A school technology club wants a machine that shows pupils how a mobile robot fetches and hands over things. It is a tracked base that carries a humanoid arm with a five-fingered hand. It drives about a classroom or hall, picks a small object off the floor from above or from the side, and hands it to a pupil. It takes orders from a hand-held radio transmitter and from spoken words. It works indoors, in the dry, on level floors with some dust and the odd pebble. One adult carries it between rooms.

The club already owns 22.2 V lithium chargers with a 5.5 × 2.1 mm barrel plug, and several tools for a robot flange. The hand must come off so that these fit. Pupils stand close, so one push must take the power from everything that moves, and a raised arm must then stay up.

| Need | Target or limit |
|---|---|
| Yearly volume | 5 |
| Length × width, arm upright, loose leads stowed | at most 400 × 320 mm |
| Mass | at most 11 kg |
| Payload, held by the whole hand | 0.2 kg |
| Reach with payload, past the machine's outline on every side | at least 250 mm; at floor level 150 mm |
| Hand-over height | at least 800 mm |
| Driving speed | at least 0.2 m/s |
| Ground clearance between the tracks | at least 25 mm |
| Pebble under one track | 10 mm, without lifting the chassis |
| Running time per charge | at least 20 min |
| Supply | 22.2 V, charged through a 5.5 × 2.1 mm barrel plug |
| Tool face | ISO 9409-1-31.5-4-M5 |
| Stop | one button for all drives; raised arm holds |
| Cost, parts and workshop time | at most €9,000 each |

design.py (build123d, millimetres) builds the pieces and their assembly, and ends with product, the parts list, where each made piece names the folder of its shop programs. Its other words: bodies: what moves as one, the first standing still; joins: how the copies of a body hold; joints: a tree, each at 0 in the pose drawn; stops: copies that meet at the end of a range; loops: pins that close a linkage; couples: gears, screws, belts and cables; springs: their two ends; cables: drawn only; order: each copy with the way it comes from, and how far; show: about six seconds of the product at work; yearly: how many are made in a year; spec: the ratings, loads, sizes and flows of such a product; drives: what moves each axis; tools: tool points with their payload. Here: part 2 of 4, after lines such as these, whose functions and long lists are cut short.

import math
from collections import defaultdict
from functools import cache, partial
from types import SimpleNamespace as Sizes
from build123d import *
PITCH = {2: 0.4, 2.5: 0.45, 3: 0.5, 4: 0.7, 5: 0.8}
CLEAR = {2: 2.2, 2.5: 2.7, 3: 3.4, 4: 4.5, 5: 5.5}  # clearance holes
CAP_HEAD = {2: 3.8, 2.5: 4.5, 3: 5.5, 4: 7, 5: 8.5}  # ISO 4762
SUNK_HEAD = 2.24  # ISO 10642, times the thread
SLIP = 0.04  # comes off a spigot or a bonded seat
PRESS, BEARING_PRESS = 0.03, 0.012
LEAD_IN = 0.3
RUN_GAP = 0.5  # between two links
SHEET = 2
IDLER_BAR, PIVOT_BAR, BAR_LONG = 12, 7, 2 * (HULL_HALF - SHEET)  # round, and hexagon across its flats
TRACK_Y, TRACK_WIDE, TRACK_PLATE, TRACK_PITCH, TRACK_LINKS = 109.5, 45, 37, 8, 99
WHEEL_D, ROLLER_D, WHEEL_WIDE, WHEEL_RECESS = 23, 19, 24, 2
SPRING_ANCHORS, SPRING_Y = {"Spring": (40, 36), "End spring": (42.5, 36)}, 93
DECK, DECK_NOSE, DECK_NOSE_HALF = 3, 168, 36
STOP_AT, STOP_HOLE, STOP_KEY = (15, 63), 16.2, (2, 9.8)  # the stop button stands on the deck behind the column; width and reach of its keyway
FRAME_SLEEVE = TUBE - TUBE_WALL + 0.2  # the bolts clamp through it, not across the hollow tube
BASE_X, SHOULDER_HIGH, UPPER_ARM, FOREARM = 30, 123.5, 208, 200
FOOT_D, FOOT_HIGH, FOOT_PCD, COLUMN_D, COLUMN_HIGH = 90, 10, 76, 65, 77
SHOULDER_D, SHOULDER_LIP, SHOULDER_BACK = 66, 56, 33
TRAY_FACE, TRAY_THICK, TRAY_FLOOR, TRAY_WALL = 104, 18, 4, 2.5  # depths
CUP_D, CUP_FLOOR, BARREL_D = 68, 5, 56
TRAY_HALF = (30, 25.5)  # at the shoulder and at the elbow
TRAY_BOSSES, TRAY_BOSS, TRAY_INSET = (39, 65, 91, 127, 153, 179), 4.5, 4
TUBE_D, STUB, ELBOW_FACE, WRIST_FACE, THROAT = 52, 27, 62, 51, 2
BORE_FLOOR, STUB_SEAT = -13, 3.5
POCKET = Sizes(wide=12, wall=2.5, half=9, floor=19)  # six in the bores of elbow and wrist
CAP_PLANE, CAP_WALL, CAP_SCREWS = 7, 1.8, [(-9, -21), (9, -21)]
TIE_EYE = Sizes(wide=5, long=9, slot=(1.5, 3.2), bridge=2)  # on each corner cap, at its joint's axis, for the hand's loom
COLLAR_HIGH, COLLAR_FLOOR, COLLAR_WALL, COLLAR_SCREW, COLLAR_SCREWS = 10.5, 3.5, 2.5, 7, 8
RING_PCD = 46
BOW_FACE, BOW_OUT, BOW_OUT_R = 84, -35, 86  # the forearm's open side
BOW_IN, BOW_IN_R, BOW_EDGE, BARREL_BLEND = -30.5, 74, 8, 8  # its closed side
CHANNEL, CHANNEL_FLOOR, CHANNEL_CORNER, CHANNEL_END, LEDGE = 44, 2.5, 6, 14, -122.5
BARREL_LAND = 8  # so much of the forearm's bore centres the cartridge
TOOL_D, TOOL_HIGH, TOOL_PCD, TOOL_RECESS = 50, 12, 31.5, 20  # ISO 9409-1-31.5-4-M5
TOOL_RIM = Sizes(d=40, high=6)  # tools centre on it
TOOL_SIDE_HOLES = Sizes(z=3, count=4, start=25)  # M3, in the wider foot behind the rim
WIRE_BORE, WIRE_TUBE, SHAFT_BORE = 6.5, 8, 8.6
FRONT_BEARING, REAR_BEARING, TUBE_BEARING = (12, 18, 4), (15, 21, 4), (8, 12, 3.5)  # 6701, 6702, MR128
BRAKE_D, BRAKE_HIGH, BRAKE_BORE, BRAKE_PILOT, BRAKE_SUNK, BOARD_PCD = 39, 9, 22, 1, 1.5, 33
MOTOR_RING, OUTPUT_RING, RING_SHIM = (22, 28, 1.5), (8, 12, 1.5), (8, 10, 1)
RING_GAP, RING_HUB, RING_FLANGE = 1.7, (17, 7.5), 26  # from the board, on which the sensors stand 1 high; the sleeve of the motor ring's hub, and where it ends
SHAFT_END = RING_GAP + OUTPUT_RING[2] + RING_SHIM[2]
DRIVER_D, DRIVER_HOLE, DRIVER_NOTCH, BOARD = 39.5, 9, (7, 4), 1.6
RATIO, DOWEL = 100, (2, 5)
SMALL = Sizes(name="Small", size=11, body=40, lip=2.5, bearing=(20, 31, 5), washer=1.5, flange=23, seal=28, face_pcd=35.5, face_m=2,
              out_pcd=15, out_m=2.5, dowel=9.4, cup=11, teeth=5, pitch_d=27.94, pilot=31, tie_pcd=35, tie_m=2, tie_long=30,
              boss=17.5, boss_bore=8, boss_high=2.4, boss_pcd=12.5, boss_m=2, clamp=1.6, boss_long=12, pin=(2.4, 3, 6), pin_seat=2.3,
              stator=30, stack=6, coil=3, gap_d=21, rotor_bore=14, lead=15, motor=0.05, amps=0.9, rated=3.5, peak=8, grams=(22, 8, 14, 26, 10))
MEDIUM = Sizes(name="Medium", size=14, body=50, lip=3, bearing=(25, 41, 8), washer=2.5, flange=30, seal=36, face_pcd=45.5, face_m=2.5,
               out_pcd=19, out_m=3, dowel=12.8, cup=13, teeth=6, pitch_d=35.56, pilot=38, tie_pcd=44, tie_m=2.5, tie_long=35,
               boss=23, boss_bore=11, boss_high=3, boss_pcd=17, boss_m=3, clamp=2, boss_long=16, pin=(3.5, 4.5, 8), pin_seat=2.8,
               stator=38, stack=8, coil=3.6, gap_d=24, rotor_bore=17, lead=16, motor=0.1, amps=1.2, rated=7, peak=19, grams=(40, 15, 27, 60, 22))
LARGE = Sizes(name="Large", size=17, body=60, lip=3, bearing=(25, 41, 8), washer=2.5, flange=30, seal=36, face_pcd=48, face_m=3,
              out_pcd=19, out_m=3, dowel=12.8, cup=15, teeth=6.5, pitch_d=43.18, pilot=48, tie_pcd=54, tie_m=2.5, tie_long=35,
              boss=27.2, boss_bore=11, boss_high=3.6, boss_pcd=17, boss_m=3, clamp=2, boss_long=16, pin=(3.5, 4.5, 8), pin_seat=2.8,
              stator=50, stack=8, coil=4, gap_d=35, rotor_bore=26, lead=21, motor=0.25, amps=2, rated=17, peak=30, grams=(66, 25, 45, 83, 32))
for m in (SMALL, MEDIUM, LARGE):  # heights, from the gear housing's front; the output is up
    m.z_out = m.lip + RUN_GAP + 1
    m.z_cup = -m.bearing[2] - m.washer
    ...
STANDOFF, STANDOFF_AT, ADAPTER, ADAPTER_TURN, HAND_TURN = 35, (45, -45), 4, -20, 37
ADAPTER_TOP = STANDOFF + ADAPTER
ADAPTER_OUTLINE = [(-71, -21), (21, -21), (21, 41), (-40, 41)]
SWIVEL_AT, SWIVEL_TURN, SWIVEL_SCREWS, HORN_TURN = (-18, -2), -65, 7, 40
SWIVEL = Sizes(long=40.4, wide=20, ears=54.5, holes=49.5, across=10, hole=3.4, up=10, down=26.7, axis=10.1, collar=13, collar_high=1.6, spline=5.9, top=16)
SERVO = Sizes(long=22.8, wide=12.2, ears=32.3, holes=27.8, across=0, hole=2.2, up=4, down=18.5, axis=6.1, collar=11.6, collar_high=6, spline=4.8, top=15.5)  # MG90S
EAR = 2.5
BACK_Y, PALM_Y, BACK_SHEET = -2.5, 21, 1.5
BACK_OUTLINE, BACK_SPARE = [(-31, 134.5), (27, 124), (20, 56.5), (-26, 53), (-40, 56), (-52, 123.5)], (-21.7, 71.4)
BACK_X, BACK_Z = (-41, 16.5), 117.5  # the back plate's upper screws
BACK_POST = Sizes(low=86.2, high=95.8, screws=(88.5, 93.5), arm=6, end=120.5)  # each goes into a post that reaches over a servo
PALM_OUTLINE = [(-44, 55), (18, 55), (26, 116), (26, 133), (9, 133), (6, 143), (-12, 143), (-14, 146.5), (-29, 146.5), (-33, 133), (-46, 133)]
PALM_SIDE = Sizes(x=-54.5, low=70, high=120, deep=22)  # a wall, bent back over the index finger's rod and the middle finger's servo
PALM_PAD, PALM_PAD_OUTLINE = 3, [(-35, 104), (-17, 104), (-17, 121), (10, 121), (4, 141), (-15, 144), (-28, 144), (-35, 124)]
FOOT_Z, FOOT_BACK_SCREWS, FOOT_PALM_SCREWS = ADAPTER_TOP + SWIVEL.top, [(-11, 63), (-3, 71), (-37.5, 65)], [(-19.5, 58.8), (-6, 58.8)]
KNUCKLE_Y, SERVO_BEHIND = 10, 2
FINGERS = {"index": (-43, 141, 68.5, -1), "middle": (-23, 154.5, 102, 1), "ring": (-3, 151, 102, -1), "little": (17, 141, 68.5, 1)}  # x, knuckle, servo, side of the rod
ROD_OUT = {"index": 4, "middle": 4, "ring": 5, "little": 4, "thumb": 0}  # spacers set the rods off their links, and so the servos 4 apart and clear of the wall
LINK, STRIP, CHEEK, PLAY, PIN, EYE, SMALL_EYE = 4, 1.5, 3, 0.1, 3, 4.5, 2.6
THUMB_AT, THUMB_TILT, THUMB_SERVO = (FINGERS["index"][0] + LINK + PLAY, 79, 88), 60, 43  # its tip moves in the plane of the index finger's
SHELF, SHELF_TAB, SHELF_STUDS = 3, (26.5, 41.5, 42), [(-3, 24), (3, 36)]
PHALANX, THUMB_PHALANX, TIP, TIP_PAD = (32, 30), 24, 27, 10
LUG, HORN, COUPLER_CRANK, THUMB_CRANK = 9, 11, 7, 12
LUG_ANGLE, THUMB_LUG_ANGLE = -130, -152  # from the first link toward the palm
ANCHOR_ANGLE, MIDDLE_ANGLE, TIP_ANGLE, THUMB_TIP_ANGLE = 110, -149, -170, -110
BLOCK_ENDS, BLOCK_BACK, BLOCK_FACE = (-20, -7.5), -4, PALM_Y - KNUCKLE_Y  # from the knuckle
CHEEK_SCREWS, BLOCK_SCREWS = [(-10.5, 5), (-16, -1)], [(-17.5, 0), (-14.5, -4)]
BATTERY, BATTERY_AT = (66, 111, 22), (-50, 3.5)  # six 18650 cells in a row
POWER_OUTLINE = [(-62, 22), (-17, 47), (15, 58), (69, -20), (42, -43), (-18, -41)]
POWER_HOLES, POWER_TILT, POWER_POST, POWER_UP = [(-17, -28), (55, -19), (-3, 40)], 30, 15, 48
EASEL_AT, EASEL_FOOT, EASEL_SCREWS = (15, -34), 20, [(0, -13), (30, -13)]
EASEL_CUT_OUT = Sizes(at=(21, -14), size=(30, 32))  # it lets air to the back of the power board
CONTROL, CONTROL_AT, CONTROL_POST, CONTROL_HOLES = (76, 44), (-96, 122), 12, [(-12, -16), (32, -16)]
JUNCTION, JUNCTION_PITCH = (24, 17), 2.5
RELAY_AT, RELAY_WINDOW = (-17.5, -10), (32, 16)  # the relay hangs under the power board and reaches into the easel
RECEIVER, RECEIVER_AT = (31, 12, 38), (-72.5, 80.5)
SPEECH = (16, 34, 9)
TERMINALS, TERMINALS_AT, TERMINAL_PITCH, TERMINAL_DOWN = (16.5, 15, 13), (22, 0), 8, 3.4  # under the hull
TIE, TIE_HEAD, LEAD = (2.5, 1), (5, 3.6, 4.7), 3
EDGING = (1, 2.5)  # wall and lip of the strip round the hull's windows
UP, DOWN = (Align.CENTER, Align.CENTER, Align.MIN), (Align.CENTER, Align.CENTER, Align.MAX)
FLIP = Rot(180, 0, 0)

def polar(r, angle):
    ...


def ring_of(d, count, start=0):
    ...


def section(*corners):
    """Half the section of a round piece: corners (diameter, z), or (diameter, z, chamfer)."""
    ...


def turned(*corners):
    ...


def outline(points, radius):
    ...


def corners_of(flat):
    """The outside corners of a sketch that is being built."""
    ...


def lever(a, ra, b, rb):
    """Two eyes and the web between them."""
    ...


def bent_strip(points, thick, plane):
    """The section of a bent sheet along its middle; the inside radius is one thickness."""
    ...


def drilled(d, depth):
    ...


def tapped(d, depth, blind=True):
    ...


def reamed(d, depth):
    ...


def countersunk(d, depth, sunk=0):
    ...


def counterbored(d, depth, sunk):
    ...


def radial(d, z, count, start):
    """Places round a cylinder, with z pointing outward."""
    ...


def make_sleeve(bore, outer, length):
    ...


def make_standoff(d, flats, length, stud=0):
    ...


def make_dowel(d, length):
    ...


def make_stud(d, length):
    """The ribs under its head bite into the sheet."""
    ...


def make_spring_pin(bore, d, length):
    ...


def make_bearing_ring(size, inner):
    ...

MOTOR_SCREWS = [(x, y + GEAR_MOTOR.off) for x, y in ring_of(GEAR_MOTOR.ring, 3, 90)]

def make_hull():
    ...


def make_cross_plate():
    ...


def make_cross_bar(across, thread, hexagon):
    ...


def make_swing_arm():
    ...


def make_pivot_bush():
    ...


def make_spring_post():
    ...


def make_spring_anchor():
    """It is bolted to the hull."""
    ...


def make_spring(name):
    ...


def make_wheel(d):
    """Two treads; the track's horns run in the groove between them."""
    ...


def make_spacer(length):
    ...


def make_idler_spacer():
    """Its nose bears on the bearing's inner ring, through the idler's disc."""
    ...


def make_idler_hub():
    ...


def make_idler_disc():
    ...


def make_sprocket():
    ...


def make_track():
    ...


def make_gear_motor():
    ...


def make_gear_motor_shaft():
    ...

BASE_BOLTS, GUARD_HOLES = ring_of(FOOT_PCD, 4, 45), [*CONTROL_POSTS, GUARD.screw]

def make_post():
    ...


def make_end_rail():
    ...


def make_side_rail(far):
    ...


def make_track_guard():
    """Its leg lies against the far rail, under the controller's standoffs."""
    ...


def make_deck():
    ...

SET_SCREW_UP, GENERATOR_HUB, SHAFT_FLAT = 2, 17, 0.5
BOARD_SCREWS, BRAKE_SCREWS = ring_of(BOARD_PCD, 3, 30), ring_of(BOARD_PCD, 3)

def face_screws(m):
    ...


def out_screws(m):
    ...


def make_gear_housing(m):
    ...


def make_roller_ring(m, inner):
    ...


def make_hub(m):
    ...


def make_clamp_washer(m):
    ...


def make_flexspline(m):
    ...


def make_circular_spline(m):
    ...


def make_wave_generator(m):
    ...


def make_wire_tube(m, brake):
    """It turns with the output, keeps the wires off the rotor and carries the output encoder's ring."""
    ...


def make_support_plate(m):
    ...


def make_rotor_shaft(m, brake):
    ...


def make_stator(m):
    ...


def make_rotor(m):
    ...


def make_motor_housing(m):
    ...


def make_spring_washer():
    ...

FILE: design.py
def make_brake():
    with BuildPart() as brake:
        revolve(section((BRAKE_BORE, 0), (BRAKE_D, 0), (BRAKE_D, -BRAKE_HIGH, 0.5), (BRAKE_BORE, -BRAKE_HIGH), (BRAKE_BORE, -3.1), (28.4, -3.1), (28.4, -1.4), (BRAKE_BORE, -1.4)), Axis.Z)
        with Locations(*BOARD_SCREWS):
            drilled(CLEAR[2], BRAKE_HIGH)
        with Locations(*[Pos(x, y, -BRAKE_HIGH) * FLIP for x, y in BRAKE_SCREWS]):
            counterbored(2, BRAKE_HIGH, BRAKE_SUNK)
        with Locations((0, BRAKE_D / 2)):
            Box(DRIVER_NOTCH[0] - 2, 10, BRAKE_HIGH, align=DOWN, mode=Mode.SUBTRACT)
    return brake.part


def make_brake_disc():
    bore = REAR_BEARING[0] + 0.06
    with BuildPart() as disc:
        revolve(section((bore, -1.5), (28, -1.5), (28, -3), (19, -3), (19, -6), (bore, -6)), Axis.Z)
        with Locations((bore / 2 - SHAFT_FLAT + 0.5, 0, -1.5)):
            Box(1, 8, 4.5, align=DOWN)
    return disc.part


def make_encoder_hub():
    """It stops on the end of the rotor shaft, and the motor's ring stops on its flange; z = 0 is the driver board."""
    (seat, _, high), flange, (sleeve, end), bore, room = MOTOR_RING, RING_FLANGE, RING_HUB, REAR_BEARING[0] + BEARING_PRESS + SLIP, OUTPUT_RING[1] + 1
    with BuildPart() as hub:
        revolve(section((room, RING_GAP), (seat - SLIP, RING_GAP, LEAD_IN), (seat - SLIP, RING_GAP + high), (flange, RING_GAP + high), (flange, SHAFT_END), (sleeve, SHAFT_END),
                        (sleeve, end), (bore, end, LEAD_IN), (bore, SHAFT_END), (room, SHAFT_END)), Axis.Z)
    return hub.part


def make_driver_board():
    with BuildPart() as board:
        with BuildSketch():
            Circle(DRIVER_D / 2)
            Circle(DRIVER_HOLE / 2, mode=Mode.SUBTRACT)
            with Locations((0, -DRIVER_D / 2)):
                RectangleRounded(DRIVER_NOTCH[0], 2 * DRIVER_NOTCH[1], 1, mode=Mode.SUBTRACT)
            with Locations(*[(x, -y) for x, y in BOARD_SCREWS]):
                Circle(CLEAR[2] / 2, mode=Mode.SUBTRACT)
        extrude(amount=BOARD)
    return board.part


def make_lip_seal(m):
    high = m.lip - 0.5
    with BuildPart() as seal:
        revolve(section((m.flange - 0.3, 0), (m.flange + 1, 0), (m.flange + 1.6, high - 0.7), (m.seal - 1.6, high - 0.7), (m.seal - 1.6, 0), (m.seal, 0), (m.seal, high), (m.flange + 0.6, high)), Axis.Z)
    return seal.part


# ================================================================ arm links
TOWARD, AWAY = Rot(90, 0, 0), Rot(-90, 0, 0)  # z along -y and along +y
SHOULDER_STUB = SHOULDER_HIGH - COLUMN_HIGH - RUN_GAP - COLLAR_HIGH
FOREARM_ROOT = ELBOW_FACE + SMALL.lip + RUN_GAP + COLLAR_HIGH - FOREARM
SPIGOT = COLLAR_HIGH - COLLAR_FLOOR - 0.2
ELBOW_LIP = STUB + RUN_GAP
CUP_FACE = SHOULDER_LIP + RUN_GAP
CAP_FACE = Rot(-135, 0, 0) * Rot(0, 0, 180) * Pos(0, 0, CAP_PLANE)
REAR_CAP_SCREW = 4


def lip_cuts(m, face):
    """The seal's bore and the screw holes in the lip that a cartridge is screwed to; face: the lip's outside, z outward."""
    with BuildPart() as cuts:
        revolve(section((0, 0), (m.seal + 2 * LEAD_IN, 0), (m.seal, -LEAD_IN), (m.seal, -m.lip), (0, -m.lip)), Axis.Z)
        for x, y in face_screws(m):
            sunk = SUNK_HEAD * m.face_m
            with Locations((x, y)):
                add(turned((0, 0), (sunk, 0), (CLEAR[m.face_m], (CLEAR[m.face_m] - sunk) / 2), (CLEAR[m.face_m], -m.lip), (0, -m.lip)))
    return face * cuts.part


def cartridge_bore(m, face, length):
    return face * turned((0, -m.lip), (m.body, -m.lip), (m.body, LEAD_IN - length), (m.body + 2 * LEAD_IN, -length), (0, -length))


def hub_cuts(m, face, floor, dowel):
    """The pilot, screw holes, dowel hole and wire hole of a link that sits on a hub; face: z into the link."""
    with BuildPart() as cuts:
        revolve(section((0, 0), (m.flange + 2 * LEAD_IN, 0), (m.flange, LEAD_IN), (m.flange, 1), (WIRE_TUBE, 1), (WIRE_TUBE, floor), (0, floor)), Axis.Z)
        with Locations(*out_screws(m)):
            Cylinder(CLEAR[m.out_m] / 2, floor, align=UP)
        with Locations((m.dowel, 0)):
            Cylinder(DOWEL[0] / 2 + 0.05, dowel, align=UP)
    return face * cuts.part


def make_base():
    m, top = LARGE, Pos(0, 0, COLUMN_HIGH)
    with BuildPart() as base:
        revolve(section((0, 0), (FOOT_D, 0, 0.5), (FOOT_D, FOOT_HIGH, 1), (COLUMN_D, FOOT_HIGH), (COLUMN_D, COLUMN_HIGH, 0.5), (0, COLUMN_HIGH)), Axis.Z)
        add([cartridge_bore(m, top, COLUMN_HIGH), lip_cuts(m, top)], mode=Mode.SUBTRACT)
        with Locations((0, 0, FOOT_HIGH)), Locations(*BASE_BOLTS):
            counterbored(5, FOOT_HIGH, 5)
        with Locations((0, FOOT_D / 2, 0)):  # the cable's way in
            Box(12, FOOT_D / 2, 6, align=UP, mode=Mode.SUBTRACT)
    return base.part


def make_collar(m, d):
    bore = d - 2 * COLLAR_WALL
    with BuildPart() as collar:
        revolve(section((0, 0), (d, 0, 0.5), (d, COLLAR_HIGH, LEAD_IN), (bore, COLLAR_HIGH, LEAD_IN), (bore, COLLAR_FLOOR), (0, COLLAR_FLOOR)), Axis.Z)
        add(hub_cuts(m, Pos(), COLLAR_FLOOR, COLLAR_FLOOR), mode=Mode.SUBTRACT)
        with Locations(*radial(d, COLLAR_SCREW, COLLAR_SCREWS, 0)):
            countersunk(2.5, COLLAR_WALL + 0.5, 0.1)
    return collar.part


def spigot_holes(d, z, wall):
    return [place * turned((0, 0.2), (2.5, 0.2), (2.5, -wall - 0.3), (0, -wall - 0.3)) for place in radial(d, z, COLLAR_SCREWS, 0)]


def make_shoulder():
    m, lip = LARGE, Pos(0, -SHOULDER_LIP, 0) * TOWARD
    spigot, hollow, low = COLUMN_D - 2 * COLLAR_WALL - SLIP, 50, -SHOULDER_STUB - SPIGOT
    with BuildPart() as shoulder:
        add(TOWARD * turned((0, SHOULDER_LIP), (SHOULDER_D, SHOULDER_LIP, 0.5), (SHOULDER_D, -SHOULDER_BACK), (0, -SHOULDER_BACK)))
        revolve(section((0, 0), (COLUMN_D, 0), (COLUMN_D, -SHOULDER_STUB, LEAD_IN), (spigot, -SHOULDER_STUB), (spigot, low, LEAD_IN), (0, low)), Axis.Z)
        drilled(hollow, -low)
        add([cartridge_bore(m, lip, SHOULDER_LIP + SHOULDER_BACK), lip_cuts(m, lip)], mode=Mode.SUBTRACT)
        add(spigot_holes(spigot, COLLAR_SCREW - COLLAR_HIGH - SHOULDER_STUB, (spigot - hollow) / 2), mode=Mode.SUBTRACT)
        with Locations(*[AWAY * place for place in radial(SHOULDER_D, SHOULDER_BACK - REAR_CAP_SCREW, 3, 30)]):
            countersunk(2.5, 3.5, 0.1)
    return shoulder.part


def make_shoulder_cap():
    spigot, deep = LARGE.body - 0.1, 2 * REAR_CAP_SCREW - 1
    with BuildPart() as cap:
        revolve(section((0, 4), (SHOULDER_D, 4, 2.5), (SHOULDER_D, 0), (spigot, 0), (spigot, -deep, 0.5), (spigot - 7, -deep), (spigot - 7, 2.5), (0, 2.5)), Axis.Z)
        with Locations(*radial(spigot + 0.2, -REAR_CAP_SCREW, 3, 30)):
            tapped(2.5, 4, False)
    return cap.part


def tray_half(z):
    return TRAY_HALF[0] + (TRAY_HALF[1] - TRAY_HALF[0]) * z / UPPER_ARM


COVER_BOSSES = [(side * (tray_half(z) - TRAY_INSET), z) for z in TRAY_BOSSES for side in (-1, 1)]
CUP_BOSSES = [polar(CUP_D / 2 - 3, a) for a in (-10, 180 + 10, 270)]
BARREL_HOLES = [(x, y + UPPER_ARM) for x, y in [polar(BARREL_D / 2 - 1.5, a) for a in (-5, 90, 185)]]


def tray_outline(inset, barrel):
    with BuildSketch() as tray:
        Polygon(*[(side * (tray_half(z) - inset), z) for side, z in ((-1, 0), (1, 0), (1, UPPER_ARM), (-1, UPPER_ARM))], align=None)
        Circle(CUP_D / 2 - inset)
        with Locations((0, UPPER_ARM)):
            Circle(barrel / 2)
        fillet([v for v in tray.vertices() if 5 < v.Y < UPPER_ARM - 3], 20 + inset)
    return tray.sketch


def make_upper_arm():
    """An open tray with a cup on the shoulder's hub and a barrel for the elbow's cartridge."""
    face, lip = Plane.XZ.offset(TRAY_FACE), Pos(0, -ELBOW_LIP, UPPER_ARM) * AWAY
    with BuildSketch() as hollow:
        add(tray_outline(TRAY_WALL, MEDIUM.body + 1))
        with Locations(*COVER_BOSSES):
            Circle(TRAY_BOSS, mode=Mode.SUBTRACT)
        with Locations(*CUP_BOSSES):
            Circle(2.5, mode=Mode.SUBTRACT)
        with Locations(*BARREL_HOLES):
            Circle(1.5, mode=Mode.SUBTRACT)
        fillet(corners_of(hollow), 4.5)
    with BuildSketch() as cup:
        Circle(CUP_D / 2 - TRAY_WALL)
        with Locations(*CUP_BOSSES):
            Circle(2.5, mode=Mode.SUBTRACT)
        fillet(corners_of(cup), 4.5)
    with BuildPart() as pocket:
        extrude(face * hollow.sketch, TRAY_FLOOR - TRAY_THICK)
        fillet(pocket.faces().sort_by(Axis.Y)[-1].edges(), 2)
    with BuildPart() as arm:
        extrude(face * tray_outline(0, BARREL_D), -TRAY_THICK)
        add(TOWARD * turned((0, CUP_FACE), (CUP_D, CUP_FACE, 0.5), (CUP_D, TRAY_FACE - TRAY_THICK), (0, TRAY_FACE - TRAY_THICK)))
        add(lip * turned((0, 0), (BARREL_D, 0, 0.5), (BARREL_D, ELBOW_LIP - TRAY_FACE + TRAY_THICK), (0, ELBOW_LIP - TRAY_FACE + TRAY_THICK)))
        add(pocket.part, mode=Mode.SUBTRACT)
        extrude(face * cup.sketch, CUP_FACE + CUP_FLOOR - TRAY_FACE, mode=Mode.SUBTRACT)
        with Locations(face):
            with Locations(*COVER_BOSSES):
                tapped(2.5, 6)
            with Locations(*CUP_BOSSES, *BARREL_HOLES):
                tapped(2, 5)
        add([hub_cuts(LARGE, Pos(0, -CUP_FACE, 0) * TOWARD, CUP_FLOOR, CUP_FLOOR), lip_cuts(MEDIUM, lip)], mode=Mode.SUBTRACT)
        with Locations(lip * Pos(0, 0, -MEDIUM.lip)):
            drilled(MEDIUM.body, TRAY_FACE)
    return arm.part


def corner(d, front):
    """Two tubes at a right angle: a ball on the outside of the corner, and on the inside a blend that widens from the throat."""
    r = TUBE_D / 2 + THROAT
    with BuildSketch() as half:
        Circle(d / 2)
        split(bisect_by=Plane.XZ, keep=Keep.BOTTOM)
    with BuildSketch(Plane.YZ) as web:
        with Locations((-r / 2, r / 2)):
            Rectangle(r, r)
        with Locations((-r, r)):
            Circle(r, mode=Mode.SUBTRACT)
    with BuildPart() as bend:
        extrude(web.sketch, d / 2, both=True)
        extrude(half.sketch, r)
        revolve(half.sketch, -Axis.X, 90)
        extrude(Rot(-90, 0, 0) * half.sketch, r, (0, -1, 0))
        revolve(Pos(0, 0, r) * Rot(0, 0, 180) * half.sketch, Axis((0, -r, r), (-1, 0, 0)), 90)
        with Locations((0, 0, r)):
            Cylinder(d / 2, front - r, align=UP)
        split(bisect_by=Plane.XZ.offset(STUB), keep=Keep.BOTTOM)
    return bend.part


def make_corner_housing(m, front):
    """Elbow and wrist: on the hub of m at the side, with a small cartridge in front."""
    stub = Pos(0, -STUB, 0) * AWAY
    with BuildPart() as housing:
        add(corner(TUBE_D, front))
        split(bisect_by=Plane(CAP_FACE), keep=Keep.BOTTOM)
        add(turned((0, front), (SMALL.body + 2 * LEAD_IN, front), (SMALL.body, front - LEAD_IN), (SMALL.body, BORE_FLOOR), (0, BORE_FLOOR)), mode=Mode.SUBTRACT)
        with BuildSketch(Plane.XY.offset(POCKET.floor)), PolarLocations(0, 6, 30):  # the lands between them centre the cartridge
            SlotArc(Edge.make_circle((TUBE_D - POCKET.wide) / 2 - POCKET.wall, Plane.XY, -POCKET.half, POCKET.half), POCKET.wide)
        extrude(amount=front, mode=Mode.SUBTRACT)
        add(hub_cuts(m, stub, STUB, 3.5), mode=Mode.SUBTRACT)
        with Locations(stub * Pos(0, 0, STUB_SEAT) * FLIP), Locations(*out_screws(m)):
            Cylinder(CAP_HEAD[m.out_m] / 2 + 0.25, 2 * TUBE_D, align=DOWN, mode=Mode.SUBTRACT)
        with Locations((0, 0, front)), Locations(*ring_of(RING_PCD, 6)):
            tapped(2, 6.5)
        with Locations(CAP_FACE), Locations(*CAP_SCREWS):
            tapped(2, 4.8)
    return housing.part


def make_corner_cap():
    with BuildPart() as bosses:
        with Locations(CAP_FACE), Locations(*CAP_SCREWS):
            Cylinder(4, 20, align=UP)
    with BuildPart() as hollow:
        add(corner(TUBE_D - 2 * CAP_WALL, WRIST_FACE))
        add(bosses.part, mode=Mode.SUBTRACT)
    with BuildPart() as cap:
        add(corner(TUBE_D, WRIST_FACE))
        with Locations((0, TUBE_D / 2 + TIE_EYE.slot[0] + TIE_EYE.bridge, 0)):
            Box(TIE_EYE.wide, TUBE_D / 4, TIE_EYE.long, align=(Align.CENTER, Align.MAX, Align.CENTER))
        with Locations((0, (TUBE_D + TIE_EYE.slot[0]) / 2, 0)):
            Box(TIE_EYE.wide, *TIE_EYE.slot, mode=Mode.SUBTRACT)
        add(hollow.part, mode=Mode.SUBTRACT)
        split(bisect_by=Plane(CAP_FACE), keep=Keep.TOP)
        with Locations(CAP_FACE * Pos(0, 0, 22)), Locations(*CAP_SCREWS):
            drilled(2.5, 22)
            drilled(4.4, 20)
    return cap.part


def make_mount_ring():
    m = SMALL
    with BuildPart() as ring:
        revolve(section((0, 0), (TUBE_D - 0.4, 0), (TUBE_D - 0.4, m.lip), (0, m.lip)), Axis.Z)
        add(lip_cuts(m, Pos(0, 0, m.lip)), mode=Mode.SUBTRACT)
        with Locations((0, 0, m.lip)), Locations(*ring_of(RING_PCD, 6)):
            countersunk(2, m.lip)
    return ring.part


def bow_point(centre, r, y):
    return y, centre[1] - math.sqrt(r * r - (y - centre[0]) ** 2)


def make_forearm():
    """A bow from the forearm's roll axis round to the barrel of the wrist's pitch cartridge."""
    m, half, lip = SMALL, TUBE_D / 2, Pos(0, -ELBOW_LIP, 0) * AWAY
    outer, inner, floor = (BOW_OUT_R - BOW_FACE, BOW_OUT), (0, BOW_IN), BOW_IN_R + CHANNEL_FLOOR
    start, top = bow_point(outer, BOW_OUT_R, -CHANNEL_END), BOW_IN - BOW_IN_R
    spigot, hollow = TUBE_D - 2 * COLLAR_WALL - SLIP, 38
    with BuildPart() as bow:
        with BuildSketch(Plane.YZ):
            with BuildLine():
                Polyline((0, top), (0, start[1]), start)
                RadiusArc(start, (-BOW_FACE, BOW_OUT), BOW_OUT_R)
                Polyline((-BOW_FACE, BOW_OUT), (-BOW_FACE, 0), (-BOW_IN_R, 0), (-BOW_IN_R, BOW_IN))
                RadiusArc((-BOW_IN_R, BOW_IN), (0, top), -BOW_IN_R)
            make_face()
        extrude(amount=half, both=True)
        fillet([e for e in bow.edges() if abs(e.center().X) > half - 1 and any(abs(v.Z - BOW_IN) < 0.1 for v in e.vertices())], BOW_EDGE)
    with BuildSketch(Plane.XZ) as heel:
        Polygon((0, start[1]), (half, start[1]), (half, top), (0, top), align=None)
        fillet(heel.vertices().sort_by_distance((half, top - start[1], 0)).filter_by(lambda v: v.X > 1).sort_by(Axis.Y)[-1], BOW_EDGE)
    with BuildPart() as channel:
        end = bow_point(inner, floor, -CHANNEL_END)
        with BuildSketch(Plane.YZ):
            with BuildLine():
                Polyline(end, (-CHANNEL_END, LEDGE), (-BOW_FACE - 6, LEDGE), (-BOW_FACE - 6, 0), (-floor, 0), (-floor, BOW_IN))
                RadiusArc((-floor, BOW_IN), end, -floor)
            make_face()
        extrude(amount=CHANNEL / 2, both=True)
        fillet([e for e in channel.edges() if abs(e.center().X) > CHANNEL / 2 - 1 and any(abs(v.Z - BOW_IN) < 0.1 for v in e.vertices())], CHANNEL_CORNER)
        fillet(channel.edges().filter_by(Axis.Y).group_by(Axis.Z)[0], CHANNEL_CORNER)
    with BuildPart() as arm:
        add(bow.part)
        revolve(heel.sketch, Axis.Z, 180)
        revolve(section((0, start[1]), (TUBE_D, start[1]), (TUBE_D, FOREARM_ROOT), (spigot, FOREARM_ROOT), (spigot, FOREARM_ROOT - SPIGOT, LEAD_IN), (0, FOREARM_ROOT - SPIGOT)), Axis.Z)
        add(lip * turned((0, 0), (TUBE_D, 0, 0.5), (TUBE_D, ELBOW_LIP - BOW_FACE), (0, ELBOW_LIP - BOW_FACE)))
        fillet([e for e in arm.edges() if abs(math.hypot((e @ 0.5).X, (e @ 0.5).Z) - half) < 0.01 and (e @ 0.5).Z < -1 and -BOW_IN_R - BOW_EDGE < (e @ 0.5).Y < 0.1 - BOW_IN_R], BARREL_BLEND)
        add(channel.part, mode=Mode.SUBTRACT)
        with Locations((0, 0, top - 7)):
            drilled(hollow, TUBE_D)
        with Locations(Plane.XZ.offset(BOW_FACE)):
            drilled(CHANNEL + 2, BOW_FACE - ELBOW_LIP - m.lip - BARREL_LAND)
        add([cartridge_bore(m, lip, m.lip + BARREL_LAND), lip_cuts(m, lip)], mode=Mode.SUBTRACT)
        add(spigot_holes(spigot, FOREARM_ROOT + COLLAR_SCREW - COLLAR_HIGH, (spigot - hollow) / 2), mode=Mode.SUBTRACT)
    return arm.part


def make_tool_flange():
    with BuildPart() as flange:  # ISO 9409-1-31.5-4-M5
        foot = TOOL_HIGH - TOOL_RIM.high
        revolve(section((0, 0), (TOOL_D, 0, 0.5), (TOOL_D, foot, 0.5), (TOOL_RIM.d, foot), (TOOL_RIM.d, TOOL_HIGH, 0.5), (TOOL_RECESS, TOOL_HIGH, LEAD_IN),
                        (TOOL_RECESS, CUP_FLOOR), (0, CUP_FLOOR)), Axis.Z)
        add(hub_cuts(SMALL, Pos(), CUP_FLOOR, 3.5), mode=Mode.SUBTRACT)
        with Locations((0, 0, TOOL_HIGH)):
            with Locations(*ring_of(TOOL_PCD, 4, 45)):
                tapped(5, 8.5)
            with Locations((TOOL_PCD / 2, 0)):
                reamed(5, 5)
        with Locations(*radial(TOOL_D, TOOL_SIDE_HOLES.z, TOOL_SIDE_HOLES.count, TOOL_SIDE_HOLES.start)):
            tapped(3, 4)
    return flange.part


# ================================================================ hand
# A digit is drawn from its knuckle: x along it, y toward the palm, z across, toward the thumb's side.
STANDOFFS = [polar(TOOL_PCD / 2, a - ADAPTER_TURN) for a in STANDOFF_AT]  # on the adapter
SWIVEL_PLACE = Pos(*SWIVEL_AT, ADAPTER_TOP) * Rot(0, 0, SWIVEL_TURN)
FOOT_LEG = polar(TOOL_PCD / 2, STANDOFF_AT[0] - ADAPTER_TURN - HAND_TURN)
FOOT_HORN = tuple(Vector(SWIVEL_AT).rotate(Axis.Z, -HAND_TURN))[:2]
FAR_SIDE, NEAR_SIDE = -LINK / 2 - PLAY - LINK, LINK / 2 + PLAY
ANCHOR = polar(COUPLER_CRANK, ANCHOR_ANGLE)
BACK_SCREWS, POST_SCREWS = [(x, BACK_Z) for x in BACK_X], [(x, z) for x in BACK_X for z in BACK_POST.screws]
SHELF_BEND = (PALM_Y + SHEET + SHELF / 2 - THUMB_AT[1] + (BLOCK_FACE + SHELF / 2) * math.cos(math.radians(THUMB_TILT))) / math.sin(math.radians(THUMB_TILT))
SHELF_TAB_PLACE = Pos(sum(SHELF_TAB[:2]) / 2, SHELF_BEND, SHELF / 2) * Rot(THUMB_TILT, 0, 0) * Pos(0, 0, -SHELF / 2) * FLIP
THUMB = Pos(THUMB_AT) * Rot(-THUMB_TILT, 0, 0) * Location(Plane((0, 0, 0), (0, 0, 1), (1, 0, 0)))
SHELF_PLACE = THUMB * Location(Plane((0, BLOCK_FACE, 0), (0, 0, 1), (0, 1, 0)))
SHELF_HOLES = [(p.X, p.Z) for p in [(SHELF_PLACE * SHELF_TAB_PLACE * Pos(across, -up, 0)).position for across, up in SHELF_STUDS]]


def ear_holes(s):
    return [(end * s.holes / 2 - s.axis, y) for end in (-1, 1) for y in sorted({-s.across / 2, s.across / 2})]


def digit_screws(name, reach, side):
    """Where a digit's knuckle block and servo mount are screwed to the palm: (along, across)."""
    return BLOCK_SCREWS + [(-reach - x, side * (SERVO.top - ROD_OUT[name])) for x, y in ear_holes(SERVO)]


def palm_screws():
    return POST_SCREWS + [(x - across, knuckle + along) for name, (x, knuckle, servo, side) in FINGERS.items() for along, across in digit_screws(name, knuckle - servo, side)]


def make_servo(s):
    with BuildPart() as case:
        with BuildSketch(Plane.XY.offset(-s.down)), Locations((-s.axis, 0)):
            RectangleRounded(s.long, s.wide, 1)
        extrude(amount=s.down + s.up)
        with BuildSketch(), Locations((-s.axis, 0)):
            RectangleRounded(s.ears, s.wide - 1, 1)
        extrude(amount=EAR)
        Cylinder(s.collar / 2, s.up + s.collar_high, align=UP)
        with Locations((0, 0, s.up + s.collar_high)):
            drilled(s.spline + 0.06, 5)
        with Locations((0, 0, EAR)), Locations(*ear_holes(s)):
            drilled(s.hole, EAR)
    return case.part


def make_servo_horn(s):
    with BuildPart() as horn:
        with Locations((0, 0, s.top)):
            Cylinder(s.spline / 2, s.top - s.up - s.collar_high + 4.9, align=DOWN)
            Cylinder(s.spline / 2 + 1.2, s.top - s.up - s.collar_high - 0.3, align=DOWN)
        with BuildSketch(Plane.XY.offset(s.top)):
            if s is SWIVEL:
                Circle(SWIVEL_SCREWS + 3)
            else:
                add(lever((0, 0), 3.7, (HORN, 0), 2.4))
        extrude(amount=-EAR)
        with Locations((0, 0, s.top)), Locations(*(ring_of(2 * SWIVEL_SCREWS, 2) if s is SWIVEL else [(HORN, 0)])):
            drilled(3 if s is SWIVEL else 2, EAR)
    return horn.part


def make_adapter():
    with BuildPart() as plate:
        with BuildSketch():
            add(outline(ADAPTER_OUTLINE, 4))
            with Locations(*STANDOFFS):
                Circle(CLEAR[5] / 2, mode=Mode.SUBTRACT)
            with Locations(Pos(-55, -13), Pos(-50, -3)):
                SlotOverall(16, 4, mode=Mode.SUBTRACT)
            with Locations(Pos(SWIVEL_AT) * Rot(0, 0, SWIVEL_TURN) * Pos(-SWIVEL.axis, 0)):
                RectangleRounded(SWIVEL.long + 1, SWIVEL.wide + 1, 1, mode=Mode.SUBTRACT)
        extrude(amount=ADAPTER)
        with Locations(Pos(*SWIVEL_AT, ADAPTER) * Rot(0, 0, SWIVEL_TURN)), Locations(*ear_holes(SWIVEL)):
            tapped(3, ADAPTER, False)
    return plate.part

def make_foot():
    """It sits on the swivel servo's horn; its leg locks the swivel on a standoff."""
    wide, leg = PALM_Y - BACK_Y, 15
    with BuildPart() as foot:
        for x0, x1, y, deep, high in ((-27, FOOT_LEG[0] + leg / 2, BACK_Y, wide, 3), (-23.5, -2.5, PALM_Y - 4, 4, 7.6), (-40.5, 2, BACK_Y, 4, 20)):
            with Locations((x0, y, FOOT_Z)):
                Box(x1 - x0, deep, high, align=Align.MIN)
        fillet(foot.edges().filter_by(Axis.Z).sort_by_distance((-27, BACK_Y + 4, FOOT_Z + 1))[0], 3.5)
        with Locations((FOOT_LEG[0] - leg / 2, BACK_Y, ADAPTER_TOP)):
            Box(leg, wide - 4, FOOT_Z - ADAPTER_TOP, align=Align.MIN)
        with Locations((*FOOT_LEG, FOOT_Z + 3)):
            counterbored(5, SWIVEL.top + 3, SWIVEL.top - 1)
        with Locations((*FOOT_HORN, FOOT_Z + 3)), Locations(*ring_of(2 * SWIVEL_SCREWS, 2, HORN_TURN)):
            drilled(CLEAR[3], 3)
        with Locations(*[Pos(x, BACK_Y, z) * TOWARD for x, z in FOOT_BACK_SCREWS]):
            tapped(3, 4, False)
        with Locations(*[Pos(x, PALM_Y, z) * AWAY for x, z in FOOT_PALM_SCREWS]):
            tapped(3, 4, False)
    return foot.part


def make_back_plate():
    with BuildPart() as plate:
        with BuildSketch():
            add(outline(BACK_OUTLINE, 2))
            with Locations(*BACK_SCREWS):
                Circle(CLEAR[2] / 2, mode=Mode.SUBTRACT)
            with Locations(*FOOT_BACK_SCREWS, BACK_SPARE):
                Circle(CLEAR[3] / 2, mode=Mode.SUBTRACT)
        extrude(amount=BACK_SHEET)
    return plate.part


def make_palm_plate():
    with BuildPart() as plate:
        with BuildSketch():
            add(outline(PALM_OUTLINE, 2))
            with Locations(*palm_screws()):
                Circle(CLEAR[2] / 2, mode=Mode.SUBTRACT)
            with Locations(*FOOT_PALM_SCREWS):
                Circle(CLEAR[3] / 2, mode=Mode.SUBTRACT)
            with Locations(*SHELF_HOLES):
                Circle(1.5, mode=Mode.SUBTRACT)
        extrude(amount=SHEET)
        s = PALM_SIDE
        extrude(bent_strip([(PALM_OUTLINE[0][0], SHEET / 2), (s.x, SHEET / 2), (s.x, s.deep)], SHEET, Plane.XZ.offset(-s.low)), s.high - s.low, (0, 1, 0))
    return plate.part


def make_palm_pad():
    with BuildPart() as pad:
        with BuildSketch():
            add(outline(PALM_PAD_OUTLINE, 2))
            with Locations(*palm_screws()):
                Circle(CAP_HEAD[2] / 2 + 0.5, mode=Mode.SUBTRACT)
        extrude(amount=PALM_PAD)
    return pad.part


def make_thumb_shelf():
    near, far, tab = SHELF_TAB
    start, tip, tongue, end = SHELF_BEND + 3 * SHELF, Vector(SHELF_BEND, SHELF / 2) + polar(tab, THUMB_TILT), near - SHELF, BLOCK_ENDS[1] - 1.5
    with BuildPart() as shelf:
        with BuildSketch():
            add(outline([(-7, -55), (tongue, -55), (tongue, start), (near, start), (near, start + 1), (far, start + 1), (far, -40), (tongue, -18), (3, end), (-7, end)], 0.3))
        extrude(amount=SHELF)
        extrude(bent_strip([(start + 2, SHELF / 2), (SHELF_BEND, SHELF / 2), tip], SHELF, Plane.YZ.offset(near)), far - near, (1, 0, 0))
        with Locations(*[(w, u, SHELF) for u, w in digit_screws("thumb", THUMB_SERVO, 1)]):
            drilled(CLEAR[2], SHELF)
        with Locations(*[SHELF_TAB_PLACE * Pos(w, -up, 0) for w, up in SHELF_STUDS]):
            drilled(CLEAR[3], SHELF)
    return shelf.part


def cheek_outline(anchor):
    low, face = BLOCK_ENDS[0], BLOCK_FACE
    with BuildSketch() as cheek:
        with BuildLine():
            Polyline((0, BLOCK_BACK), (low, BLOCK_BACK), (low, face), (BLOCK_ENDS[1] + 4 * anchor, face))
            end = polar(-BLOCK_BACK, 15 if anchor else 45)
            Polyline((BLOCK_ENDS[1] + 4 * anchor, face), *([(1, face - 3)] if anchor else []), end)
            RadiusArc(end, (0, BLOCK_BACK), -BLOCK_BACK)
        make_face()
    return cheek.sketch


def make_knuckle_block():
    with BuildPart() as block:
        extrude(Pos(0, 0, FAR_SIDE) * cheek_outline(True), LINK, (0, 0, 1))
        with Locations((BLOCK_ENDS[0], BLOCK_BACK, FAR_SIDE + LINK)):
            Box(BLOCK_ENDS[1] - BLOCK_ENDS[0], BLOCK_FACE - BLOCK_BACK, LINK + 2 * PLAY, align=Align.MIN)
        with Locations((0, 0, FAR_SIDE + LINK)), Locations((0, 0), ANCHOR):
            tapped(2, LINK, False)
        with Locations((0, 0, NEAR_SIDE)), Locations(*CHEEK_SCREWS):
            tapped(2.5, NEAR_SIDE - FAR_SIDE, False)
        with Locations(*[Pos(u, BLOCK_FACE, w) * AWAY for u, w in BLOCK_SCREWS]):
            tapped(2, 4.8)
    return block.part


def make_cheek_plate():
    with BuildPart() as plate:
        with BuildSketch():
            add(cheek_outline(False))
            Circle(PIN / 2, mode=Mode.SUBTRACT)
            with Locations(*CHEEK_SCREWS):
                Circle(CLEAR[2.5] / 2, mode=Mode.SUBTRACT)
        extrude(amount=CHEEK)
    return plate.part


def finger_link(body, lugs, pins, threads):
    with BuildPart() as link:
        with BuildSketch():
            add(body)
            for root, lug in lugs:
                add(lever(root, EYE - 0.6, lug, SMALL_EYE))
            for d, places in ((PIN, pins), (2, threads + [lug for root, lug in lugs])):
                for place in places:
                    with Locations(place):
                        Circle(d / 2, mode=Mode.SUBTRACT)
        extrude(amount=LINK)
    return link.part


def make_first_link():
    end = (PHALANX[0], 0)
    return finger_link(lever((0, 0), EYE, end, EYE), [((0, 0), polar(LUG, LUG_ANGLE)), (end, Vector(end) + ANCHOR)], [(0, 0), end], [])


def make_middle_link():
    end = (PHALANX[1], 0)
    return finger_link(lever((0, 0), EYE, end, EYE), [((0, 0), polar(COUPLER_CRANK, MIDDLE_ANGLE))], [end], [(0, 0)])


def make_thumb_link():
    end = (THUMB_PHALANX, 0)
    return finger_link(lever((0, 0), EYE, end, EYE), [((0, 0), polar(LUG, THUMB_LUG_ANGLE))], [(0, 0), end], [])


def tip_blade():
    return lever((0, 0), EYE, (TIP - 6, -1.5), 2.5)


def make_tip(crank, angle):
    return finger_link(tip_blade(), [((0, 0), polar(crank, angle))], [], [(0, 0)])


def make_tip_pad():
    """Rubber along the inner edge of a tip and round its end, wider than the digit's side play."""
    with BuildPart() as pad:
        with BuildSketch():
            add(lever((TIP / 2, 2), 5, (TIP - 3.5, 0), 3.5))
            add(tip_blade(), mode=Mode.SUBTRACT)
        extrude(amount=TIP_PAD)
    return pad.part


def make_rod(length):
    with BuildPart() as rod:
        with BuildSketch():
            with Locations((length / 2, 0)):
                SlotCenterToCenter(length, 4.8)
            with Locations((0, 0), (length, 0)):
                Circle(PIN / 2, mode=Mode.SUBTRACT)
        extrude(amount=STRIP)
    return rod.part


def make_servo_mount():
    s, face = SERVO, BLOCK_FACE - SERVO_BEHIND
    with BuildPart() as mount:
        with BuildSketch():
            with Locations((0, face)):
                Rectangle(s.ears + 0.7, face + 3, align=(Align.CENTER, Align.MAX))
            Rectangle(s.long + 0.4, s.wide + 0.4, mode=Mode.SUBTRACT)
        extrude(amount=LINK / 2, both=True)
        with Locations(*[(end * s.holes / 2, 0, LINK / 2) for end in (-1, 1)]):
            tapped(2, LINK, False)
        with Locations(*[Pos(end * s.holes / 2, face, 0) * AWAY for end in (-1, 1)]):
            tapped(2, 4.8)
    return mount.part


def make_back_post():
    """It lies as the digits do, with x along the hand."""
    p, arm = BACK_POST, BACK_Y + BACK_POST.arm
    with BuildPart() as post:
        with BuildSketch() as flat:
            Polygon((p.low, BACK_Y), (p.end, BACK_Y), (p.end, arm), (p.high, arm), (p.high, PALM_Y), (p.low, PALM_Y), align=None)
            fillet(flat.vertices().sort_by_distance((p.high, arm, 0))[0], 2)
        extrude(amount=LINK / 2, both=True)
        with Locations(*[Pos(x, PALM_Y, 0) * AWAY for x in p.screws]):
            tapped(2, 4.8)
        with Locations(Pos(BACK_Z, BACK_Y, 0) * TOWARD):
            tapped(2, p.arm, False)
    return post.part


def make_shoulder_screw(shoulder):
    """Its thread starts at z = 0 and points to -z."""
    with BuildPart() as screw:
        revolve(section((0, -3), (2, -3, 0.2), (2, 0), (PIN - 0.05, 0), (PIN - 0.05, shoulder), (4.6, shoulder), (4.6, shoulder + 1.3, 0.3), (0, shoulder + 1.3)), Axis.Z)
        with Locations((0, 0, shoulder + 1.3)):
            Box(5, 0.6, 1.2, mode=Mode.SUBTRACT)
    return screw.part


# ================================================================ electrics
def make_board(shape, holes, d):
    with BuildPart() as board:
        with BuildSketch():
            add(shape)
            with Locations(*holes):
                Circle(d / 2, mode=Mode.SUBTRACT)
        extrude(amount=BOARD)
    return board.part


def make_power_board():
    return make_board(outline(POWER_OUTLINE, 3), POWER_HOLES, 3.2)


def make_controller():
    return make_board(RectangleRounded(*CONTROL, 2), CONTROL_HOLES, 3.2)


def make_junction_board():
    return make_board(RectangleRounded(*JUNCTION, 1), [(JUNCTION[0] / 2 - 3, 0)], 2.2)


def easel_place():
    return Pos(0, 0, SHEET / 2) * Rot(POWER_TILT, 0, 0) * Pos(0, POWER_UP, SHEET / 2)


def make_easel():
    """It tilts the power board toward the side."""
    left, right = min(x for x, y in POWER_HOLES) - 6, max(x for x, y in POWER_HOLES) + 6
    with BuildPart() as easel:
        extrude(bent_strip([(-EASEL_FOOT, SHEET / 2), (0, SHEET / 2), Vector(0, SHEET / 2) + polar(8, POWER_TILT)], SHEET, Plane.YZ.offset(left)), right - left, (1, 0, 0))
        with BuildSketch(easel_place()):
            low, (x, y) = 8 - POWER_UP, POWER_HOLES[2]
            Polygon((left, low), (right, low), (right, POWER_HOLES[1][1] + 5), (x + 6, y + 6), (x - 6, y + 6), (left, POWER_HOLES[0][1] + 5), align=None)
            with Locations(*POWER_HOLES):
                Circle(CLEAR[3] / 2, mode=Mode.SUBTRACT)
            with Locations(RELAY_AT):
                RectangleRounded(*RELAY_WINDOW, 2, mode=Mode.SUBTRACT)
            with Locations(EASEL_CUT_OUT.at):
                RectangleRounded(*EASEL_CUT_OUT.size, 4, mode=Mode.SUBTRACT)
        extrude(amount=-SHEET)
        with Locations((0, 0, SHEET)), Locations(*EASEL_SCREWS):
            drilled(CLEAR[3], SHEET)
    return easel.part


def make_block(size, edge):
    with BuildPart() as block:
        Box(*size, align=UP)
        fillet(block.edges(), edge)
    return block.part


def make_receiver():
    with BuildPart() as receiver:
        add(make_block(RECEIVER, 1.5))
        with Locations(Pos(0, -RECEIVER[1] / 2, RECEIVER[2] - 7) * TOWARD), GridLocations(7, 1, 4, 1):
            drilled(2.5, 1)
    return receiver.part


def make_stop_button(d, deep):
    """Like the switch and the fuse holder, it has the panel's front at z = 0. Its lug takes the twist that releases it."""
    with BuildPart() as button:
        revolve(section((0, 27), (30, 27, 4), (30, 19), (14, 13), (14, 5), (22, 5), (22, 0), (d, 0), (d, -9), (d - 1, -9), (d - 1, -deep), (0, -deep)), Axis.Z)
        Box(STOP_KEY[1] - 0.3, STOP_KEY[0] - 0.3, DECK - 1, align=(Align.MIN, Align.CENTER, Align.MAX))
    return button.part


def make_fuse_holder(d, deep):
    return turned((0, 12), (13, 12, 2), (13, 6.5), (10, 6.5), (10, 2), (15, 2), (15, 0), (d, 0), (d, -9), (10, -9), (10, -deep), (0, -deep))


def make_toggle_switch(d, deep):
    with BuildPart() as switch:
        with Locations((0, 0, -SHEET)):
            Box(17.5, 29, 20, align=DOWN)
            Box(6.3, 10, deep - SHEET, align=DOWN)
            Cylinder(d / 2, 12, align=UP)
        with Locations(Pos(0, 0, 9.5) * Rot(9, 0, 0)):
            Cone(2, 2.9, 18, align=UP)
    return switch.part


def make_panel_nut(d):
    return make_standoff(d, {12: 14, 16: 19}[d], 2.5)


def make_cable_tie(wide, high, corner):
    """Closed round a bundle along z."""
    with BuildPart() as tie:
        with BuildSketch():
            RectangleRounded(wide + 2 * TIE[1], high + 2 * TIE[1], corner + TIE[1])
            RectangleRounded(wide, high, corner, mode=Mode.SUBTRACT)
        extrude(amount=TIE[0] / 2, both=True)
        with Locations((0, (high + TIE_HEAD[1]) / 2, 0)):
            Box(*TIE_HEAD)
    return tie.part


def make_edging(length, width):
    wall, lip = EDGING
    with BuildPart() as strip:
        with BuildSketch(Plane.XY, Plane.XY.offset(-SHEET - wall)):
            RectangleRounded(length + 2 * lip, width + 2 * lip, 2 + lip)
        extrude(amount=wall)
        with BuildSketch():
            RectangleRounded(length, width, 2)
        extrude(amount=-SHEET)
        with BuildSketch():
            RectangleRounded(length - 2 * wall, width - 2 * wall, 2 - wall)
        extrude(amount=SHEET + wall, both=True, mode=Mode.SUBTRACT)
    return strip.part


def make_barrel_socket(pin):
    """It takes a 5.5 barrel plug whose bore is `pin`."""
    return turned((0, 0), (5, 0), (7, 11), (10.5, 13), (10.5, 36, 0.8), (6, 36), (6, 27), (pin - 0.1, 27), (pin - 0.1, 35, 0.4), (0, 35))


def make_coin_cell():
    with BuildPart() as cell:
        with BuildSketch():
            Circle(10.5)
            with Locations((0, 10)):
                RectangleRounded(12, 10, 2)
        extrude(amount=4)
    return cell.part


# ================================================================ parts list
PIECES, MAKERS = {}, {}
ALU, SHEET_ALU, STAINLESS, FREE_CUT, ALLOY = "aluminium 6061-T6", "aluminium 5052-H32", "stainless steel 304", "stainless steel 303", "alloy steel 42CrMo4"
HARD_ALU = "aluminium 7075-T6"
BRIGHT, BLACK, SILVER, BLUE, STEEL = "aluminium", "#2b2b2d anodised aluminium", "#d9d2c5 anodised aluminium", "#1c3f8f plastic", "stainless steel"


def made(name, material, finish, maker, *sizes, folder=None, **more):
    MAKERS[name] = partial(maker, *sizes)
    PIECES[name] = {"folder": folder or name.lower().replace(" ", "_").replace(".", "_"), "material": material, "finish": finish, **more}
    return name


def bought(name, called, maker, *sizes, **more):
    MAKERS[name] = partial(maker, *sizes)
    PIECES[name] = {"bought": called, **more}
    return name


def thread(d, start, end, male=False, pitch=None):
    return {"male": male, "d": d, "pitch": pitch or PITCH[d], "from": list(start), "to": list(end)}


def bearing(number, size, grams):
    called = f"ball bearing {number}-2RS, {size[0]} x {size[1]} x {size[2]}"
    return [bought(f"Bearing {number} {ring} ring", called, make_bearing_ring, size, ring == "inner", material="steel", finish="steel", grams=share * grams)
            for ring, share in (("outer", 0.6), ("inner", 0.4))]


made("Hull", SHEET_ALU, BRIGHT, make_hull)
made("Cross plate", SHEET_ALU, BRIGHT, make_cross_plate)
made("Pivot bar", ALU, BRIGHT, make_cross_bar, PIVOT_BAR, 3, True)
made("Idler bar", ALU, BRIGHT, make_cross_bar, IDLER_BAR, 4, False)
made("Swing arm", HARD_ALU, BRIGHT, make_swing_arm)
made("Pivot bush", "brass C360", "brass", make_pivot_bush)
made("Spring post", FREE_CUT, STEEL, make_spring_post)
made("Spring anchor", FREE_CUT, STEEL, make_spring_anchor)
for name in SPRING_ANCHORS:
    made(name, "spring steel", "steel", make_spring, name)
made("Road wheel", ALU, BRIGHT, make_wheel, WHEEL_D)
made("Top roller", ALU, BRIGHT, make_wheel, ROLLER_D)
made("Idler hub", ALU, BRIGHT, make_idler_hub)
made("Idler spacer", ALU, BRIGHT, make_idler_spacer)
made("Idler disc", SHEET_ALU, BRIGHT, make_idler_disc)
made("Sprocket", ALU, BRIGHT, make_sprocket)
bought("Track", f"link track chain, {TRACK_WIDE} wide, {TRACK_LINKS} links of {TRACK_PITCH}", make_track, material="zinc", finish="zinc steel", grams=424)
GEAR_MOTOR_NAME = "DC gear motor 37 x 73, 24 V, 100:1, 100 rpm, 1 N m rated, 3 N m and 3 A at stall, with encoder"
bought("Track motor", GEAR_MOTOR_NAME, make_gear_motor, material="steel", finish="zinc steel", grams=203, threads=[thread(3, (x, y, 0), (x, y, -4)) for x, y in MOTOR_SCREWS])
bought("Track motor shaft", GEAR_MOTOR_NAME, make_gear_motor_shaft, material="steel", finish="steel", grams=7)
made("Post", STAINLESS, STEEL, make_post)
made("End rail", STAINLESS, STEEL, make_end_rail)
made("Near rail", STAINLESS, STEEL, make_side_rail, False)
made("Far rail", STAINLESS, STEEL, make_side_rail, True)
made("Frame sleeve", ALU, BRIGHT, make_spacer, FRAME_SLEEVE)
made("Deck", STAINLESS, STEEL, make_deck)
made("Track guard", SHEET_ALU, BRIGHT, make_track_guard)

made("Base", ALU, BLACK, make_base)
made("Base collar", ALU, BLACK, make_collar, LARGE, COLUMN_D)
made("Shoulder", ALU, BLACK, make_shoulder)
made("Shoulder cap", ALU, "#1c3f8f anodised aluminium", make_shoulder_cap)
made("Upper arm", ALU, SILVER, make_upper_arm)
made("Elbow", ALU, SILVER, make_corner_housing, MEDIUM, ELBOW_FACE)
made("Wrist", ALU, SILVER, make_corner_housing, SMALL, WRIST_FACE)
made("Corner cap", "PA12", BLUE, make_corner_cap)
made("Mount ring", ALU, BLACK, make_mount_ring)
made("Forearm collar", ALU, SILVER, make_collar, SMALL, TUBE_D)
made("Forearm", ALU, SILVER, make_forearm)
made("Tool flange", ALU, SILVER, make_tool_flange)

for m in (SMALL, MEDIUM, LARGE):
    reducer = f"hollow strain wave reducer set, size {m.size}, {RATIO}:1"
    motor = f"frameless motor {m.stator} x {m.stack}, 24 V, {m.motor} N m at {m.amps} A"
    m.hub = "Small" if m is SMALL else "Large"  # the two bigger joints share their output bearing and hub
    roller = "crossed roller bearing {} x {} x {}".format(*m.bearing)
    made(f"{m.name} gear housing", ALU, BLACK, make_gear_housing, m)
    made(f"{m.name} support plate", ALU, BLACK, make_support_plate, m)
    made(f"{m.name} motor housing", ALU, BLACK, make_motor_housing, m)
    made(f"{m.hub} hub", *(HARD_ALU, BLACK) if m is SMALL else (ALLOY, "steel"), make_hub, m)
    made(f"{m.hub} clamp washer", ALLOY, "steel", make_clamp_washer, m)
    steel = {"material": "steel", "finish": "steel"}
    bought(f"{m.hub} roller bearing outer ring", roller, make_roller_ring, m, False, grams=9 if m is SMALL else 29, **steel)
    bought(f"{m.hub} roller bearing inner ring", roller, make_roller_ring, m, True, grams=6 if m is SMALL else 21, **steel)
    bought(f"{m.hub} spring pin", "slotted spring pin ISO 13337, {1} x {2}".format(*m.pin), make_spring_pin, *m.pin, material="spring steel", finish="blackened steel")
    bought(f"{m.hub} lip seal", f"rotary lip seal {m.flange} x {m.seal} x {m.lip - 0.5}", make_lip_seal, m, material="rubber NBR", finish="black rubber", grams=0.6)
    bought(f"{m.name} circular spline", reducer, make_circular_spline, m, grams=m.grams[0], **steel)
    bought(f"{m.name} flexspline", reducer, make_flexspline, m, grams=m.grams[1], **steel)
    bought(f"{m.name} wave generator", reducer, make_wave_generator, m, grams=m.grams[2], **steel,
           threads=[thread(2, (side * GENERATOR_HUB / 2, 0, m.z_teeth + SET_SCREW_UP), (side * FRONT_BEARING[0] / 2, 0, m.z_teeth + SET_SCREW_UP)) for side in (-1, 1)])
    bought(f"{m.name} stator", motor, make_stator, m, material="steel", finish="copper", grams=m.grams[3])
    bought(f"{m.name} rotor", motor, make_rotor, m, grams=m.grams[4], **steel)
for kind, m, brake in (("Base", LARGE, False), ("Shoulder", LARGE, True), ("Elbow", MEDIUM, True), ("Wrist", SMALL, False)):
    made(f"{kind} rotor shaft", *(ALLOY, "steel") if m is LARGE else (HARD_ALU, BRIGHT), make_rotor_shaft, m, brake)
    made(f"{kind} wire tube", HARD_ALU, BRIGHT, make_wire_tube, m, brake)
BRAKE_NAME = "spring-applied brake 39 x 9, 24 V 4 W, 0.3 N m"
bought("Brake", BRAKE_NAME, make_brake, material="steel", finish="blackened steel", grams=44)
bought("Brake disc", BRAKE_NAME, make_brake_disc, material="steel", finish="steel", grams=6)
bought("Spring washer", "curved spring washer for a 21 mm bearing", make_spring_washer, material="spring steel", finish="blackened steel", grams=0.1, flexible=True)
made("Encoder hub", ALU, BRIGHT, make_encoder_hub)
bought("Motor encoder ring", "encoder magnet ring {} x {} x {}, sintered neodymium, 28 poles on its face".format(*MOTOR_RING), make_sleeve, *MOTOR_RING,
       material="neodymium", finish="zinc steel", grams=2.6)
bought("Output encoder ring", "encoder magnet ring {} x {} x {}, sintered neodymium, 2 poles across".format(*OUTPUT_RING), make_sleeve, OUTPUT_RING[0] + SLIP, *OUTPUT_RING[1:],
       material="neodymium", finish="zinc steel", grams=0.7)
bought("Encoder shim", "brass shim ring {} x {} x {}".format(*RING_SHIM), make_sleeve, RING_SHIM[0] + SLIP, *RING_SHIM[1:], material="brass", finish="brass")
bought("Dowel", "ISO2338 {}x{}".format(*DOWEL), make_dowel, *DOWEL)
bought("Base grommet", "rubber cable sleeve 3.6 x 6.8 x 10", make_sleeve, 3.6, 6.8, 10, material="rubber", finish="black rubber", grams=0.3)
made("Driver board", "FR4", "green plastic", make_driver_board)

made("Adapter plate", SHEET_ALU, BLACK, make_adapter)
made("Hand foot", ALU, BRIGHT, make_foot)
made("Back plate", SHEET_ALU, "#4a4a4c anodised aluminium", make_back_plate)
made("Palm plate", SHEET_ALU, BLACK, make_palm_plate)
made("Palm pad", "rubber NR", "black rubber", make_palm_pad)
made("Tip pad", "rubber NR", "black rubber", make_tip_pad)
bought("Stud", "self-clinching stud M3 x 10, with head", make_stud, 3, 10, material="steel", finish="zinc steel", threads=[thread(3, (0, 0, SHEET), (0, 0, 10), True)])
made("Thumb shelf", SHEET_ALU, BLACK, make_thumb_shelf)
made("Knuckle block", ALU, BLACK, make_knuckle_block)
made("Cheek plate", ALU, BLACK, make_cheek_plate)
made("Servo mount", ALU, BLACK, make_servo_mount)
made("Back post", ALU, BLACK, make_back_post)
made("First link", ALU, BLACK, make_first_link)
made("Middle link", ALU, BLACK, make_middle_link)
made("Fingertip", ALU, BLACK, make_tip, COUPLER_CRANK, TIP_ANGLE)
made("Thumb link", ALU, BLACK, make_thumb_link)
made("Thumb tip", ALU, BLACK, make_tip, THUMB_CRANK, THUMB_TIP_ANGLE)
for name, s, called, grams, holes in (("Finger", SERVO, "micro servo MG90S, 6 V, 0.22 N m, metal gears and horn", 13, [(2, (HORN, 0))]),
                                      ("Swivel", SWIVEL, "standard servo 6 V, 1 N m, with eyelets and disc horn", 55, [(3, at) for at in ring_of(2 * SWIVEL_SCREWS, 2)])):
    bought(f"{name} servo", called, make_servo, s, material="ABS", finish="black plastic", grams=grams)
    bought(f"{name} horn", called, make_servo_horn, s, material="aluminium", finish=BLACK, grams=grams / 13, threads=[thread(d, (*at, s.top), (*at, s.top - EAR)) for d, at in holes])

made("Power board", "FR4", "green plastic", make_power_board)
made("Controller", "FR4", "black plastic", make_controller)
made("Junction board", "FR4", "green plastic", make_junction_board)
made("Easel", SHEET_ALU, BRIGHT, make_easel)
bought("Battery", "lithium-ion battery pack 6S 22.2 V 2.5 Ah, with protection board and thermistor", make_block, BATTERY, 3, material="PVC", finish="#1445c8 plastic", grams=300)
bought("Terminal strip", "terminal strip, 2 poles, 2.5 mm2, 24 A", make_block, TERMINALS, 0.8, material="PA6", finish="white plastic", grams=4.5)
bought("Receiver", "2.4 GHz radio receiver 5 V", make_receiver, material="ABS", finish="black plastic", grams=12)
bought("Speech module", "speech recognition module 5 V, with microphone", make_block, SPEECH, 1, material="ABS", finish="zinc steel", grams=8)
bought("Backup cell", "lithium coin cell CR2032 3 V, sleeved, with leads", make_coin_cell, material="PVC", finish="yellow plastic", grams=3.5)
bought("Inline connector", "four-pole wire connector 8 A, taped", make_block, (10, 7, 24), 2, material="PA6", finish="black plastic", grams=2)
bought("Servo connector", "servo lead connectors, five of three poles, with safety clips, taped", make_block, (15, 8, 34), 2, material="PA6", finish="black plastic", grams=6)
bought("Servo plug", "three-pole servo plug", make_block, (8, 3, 14), 0.4, material="PA6", finish="black plastic", grams=0.6)
for name, pin in (("Charge socket", 2.1), ("Accessory socket", 2.5)):  # two sockets can't be joined, and the charger's plug doesn't enter the second
    bought(name, f"inline barrel socket 5.5 x {pin}, 5 A", make_barrel_socket, pin, material="PVC", finish="black plastic", grams=5)
PANEL_PARTS = {  # nut: 1 in front of the panel, -1 behind it
    "stop": Sizes(name="Stop button", called="emergency stop button 16 mm, 30 mm head, twist release, 1 NC", maker=make_stop_button, d=16, deep=34, nut=-1, finish="red plastic", grams=16),
    "switch": Sizes(name="Main switch", called="toggle switch M12, on-off, SPST, 10 A", maker=make_toggle_switch, d=12, deep=30, nut=1, finish=STEEL, grams=25),
    "fuse": Sizes(name="Fuse holder", called="panel fuse holder 12 mm with 5 x 20 slow fuse 5 A", maker=make_fuse_holder, d=12, deep=30, nut=-1, finish="black plastic", grams=7)}
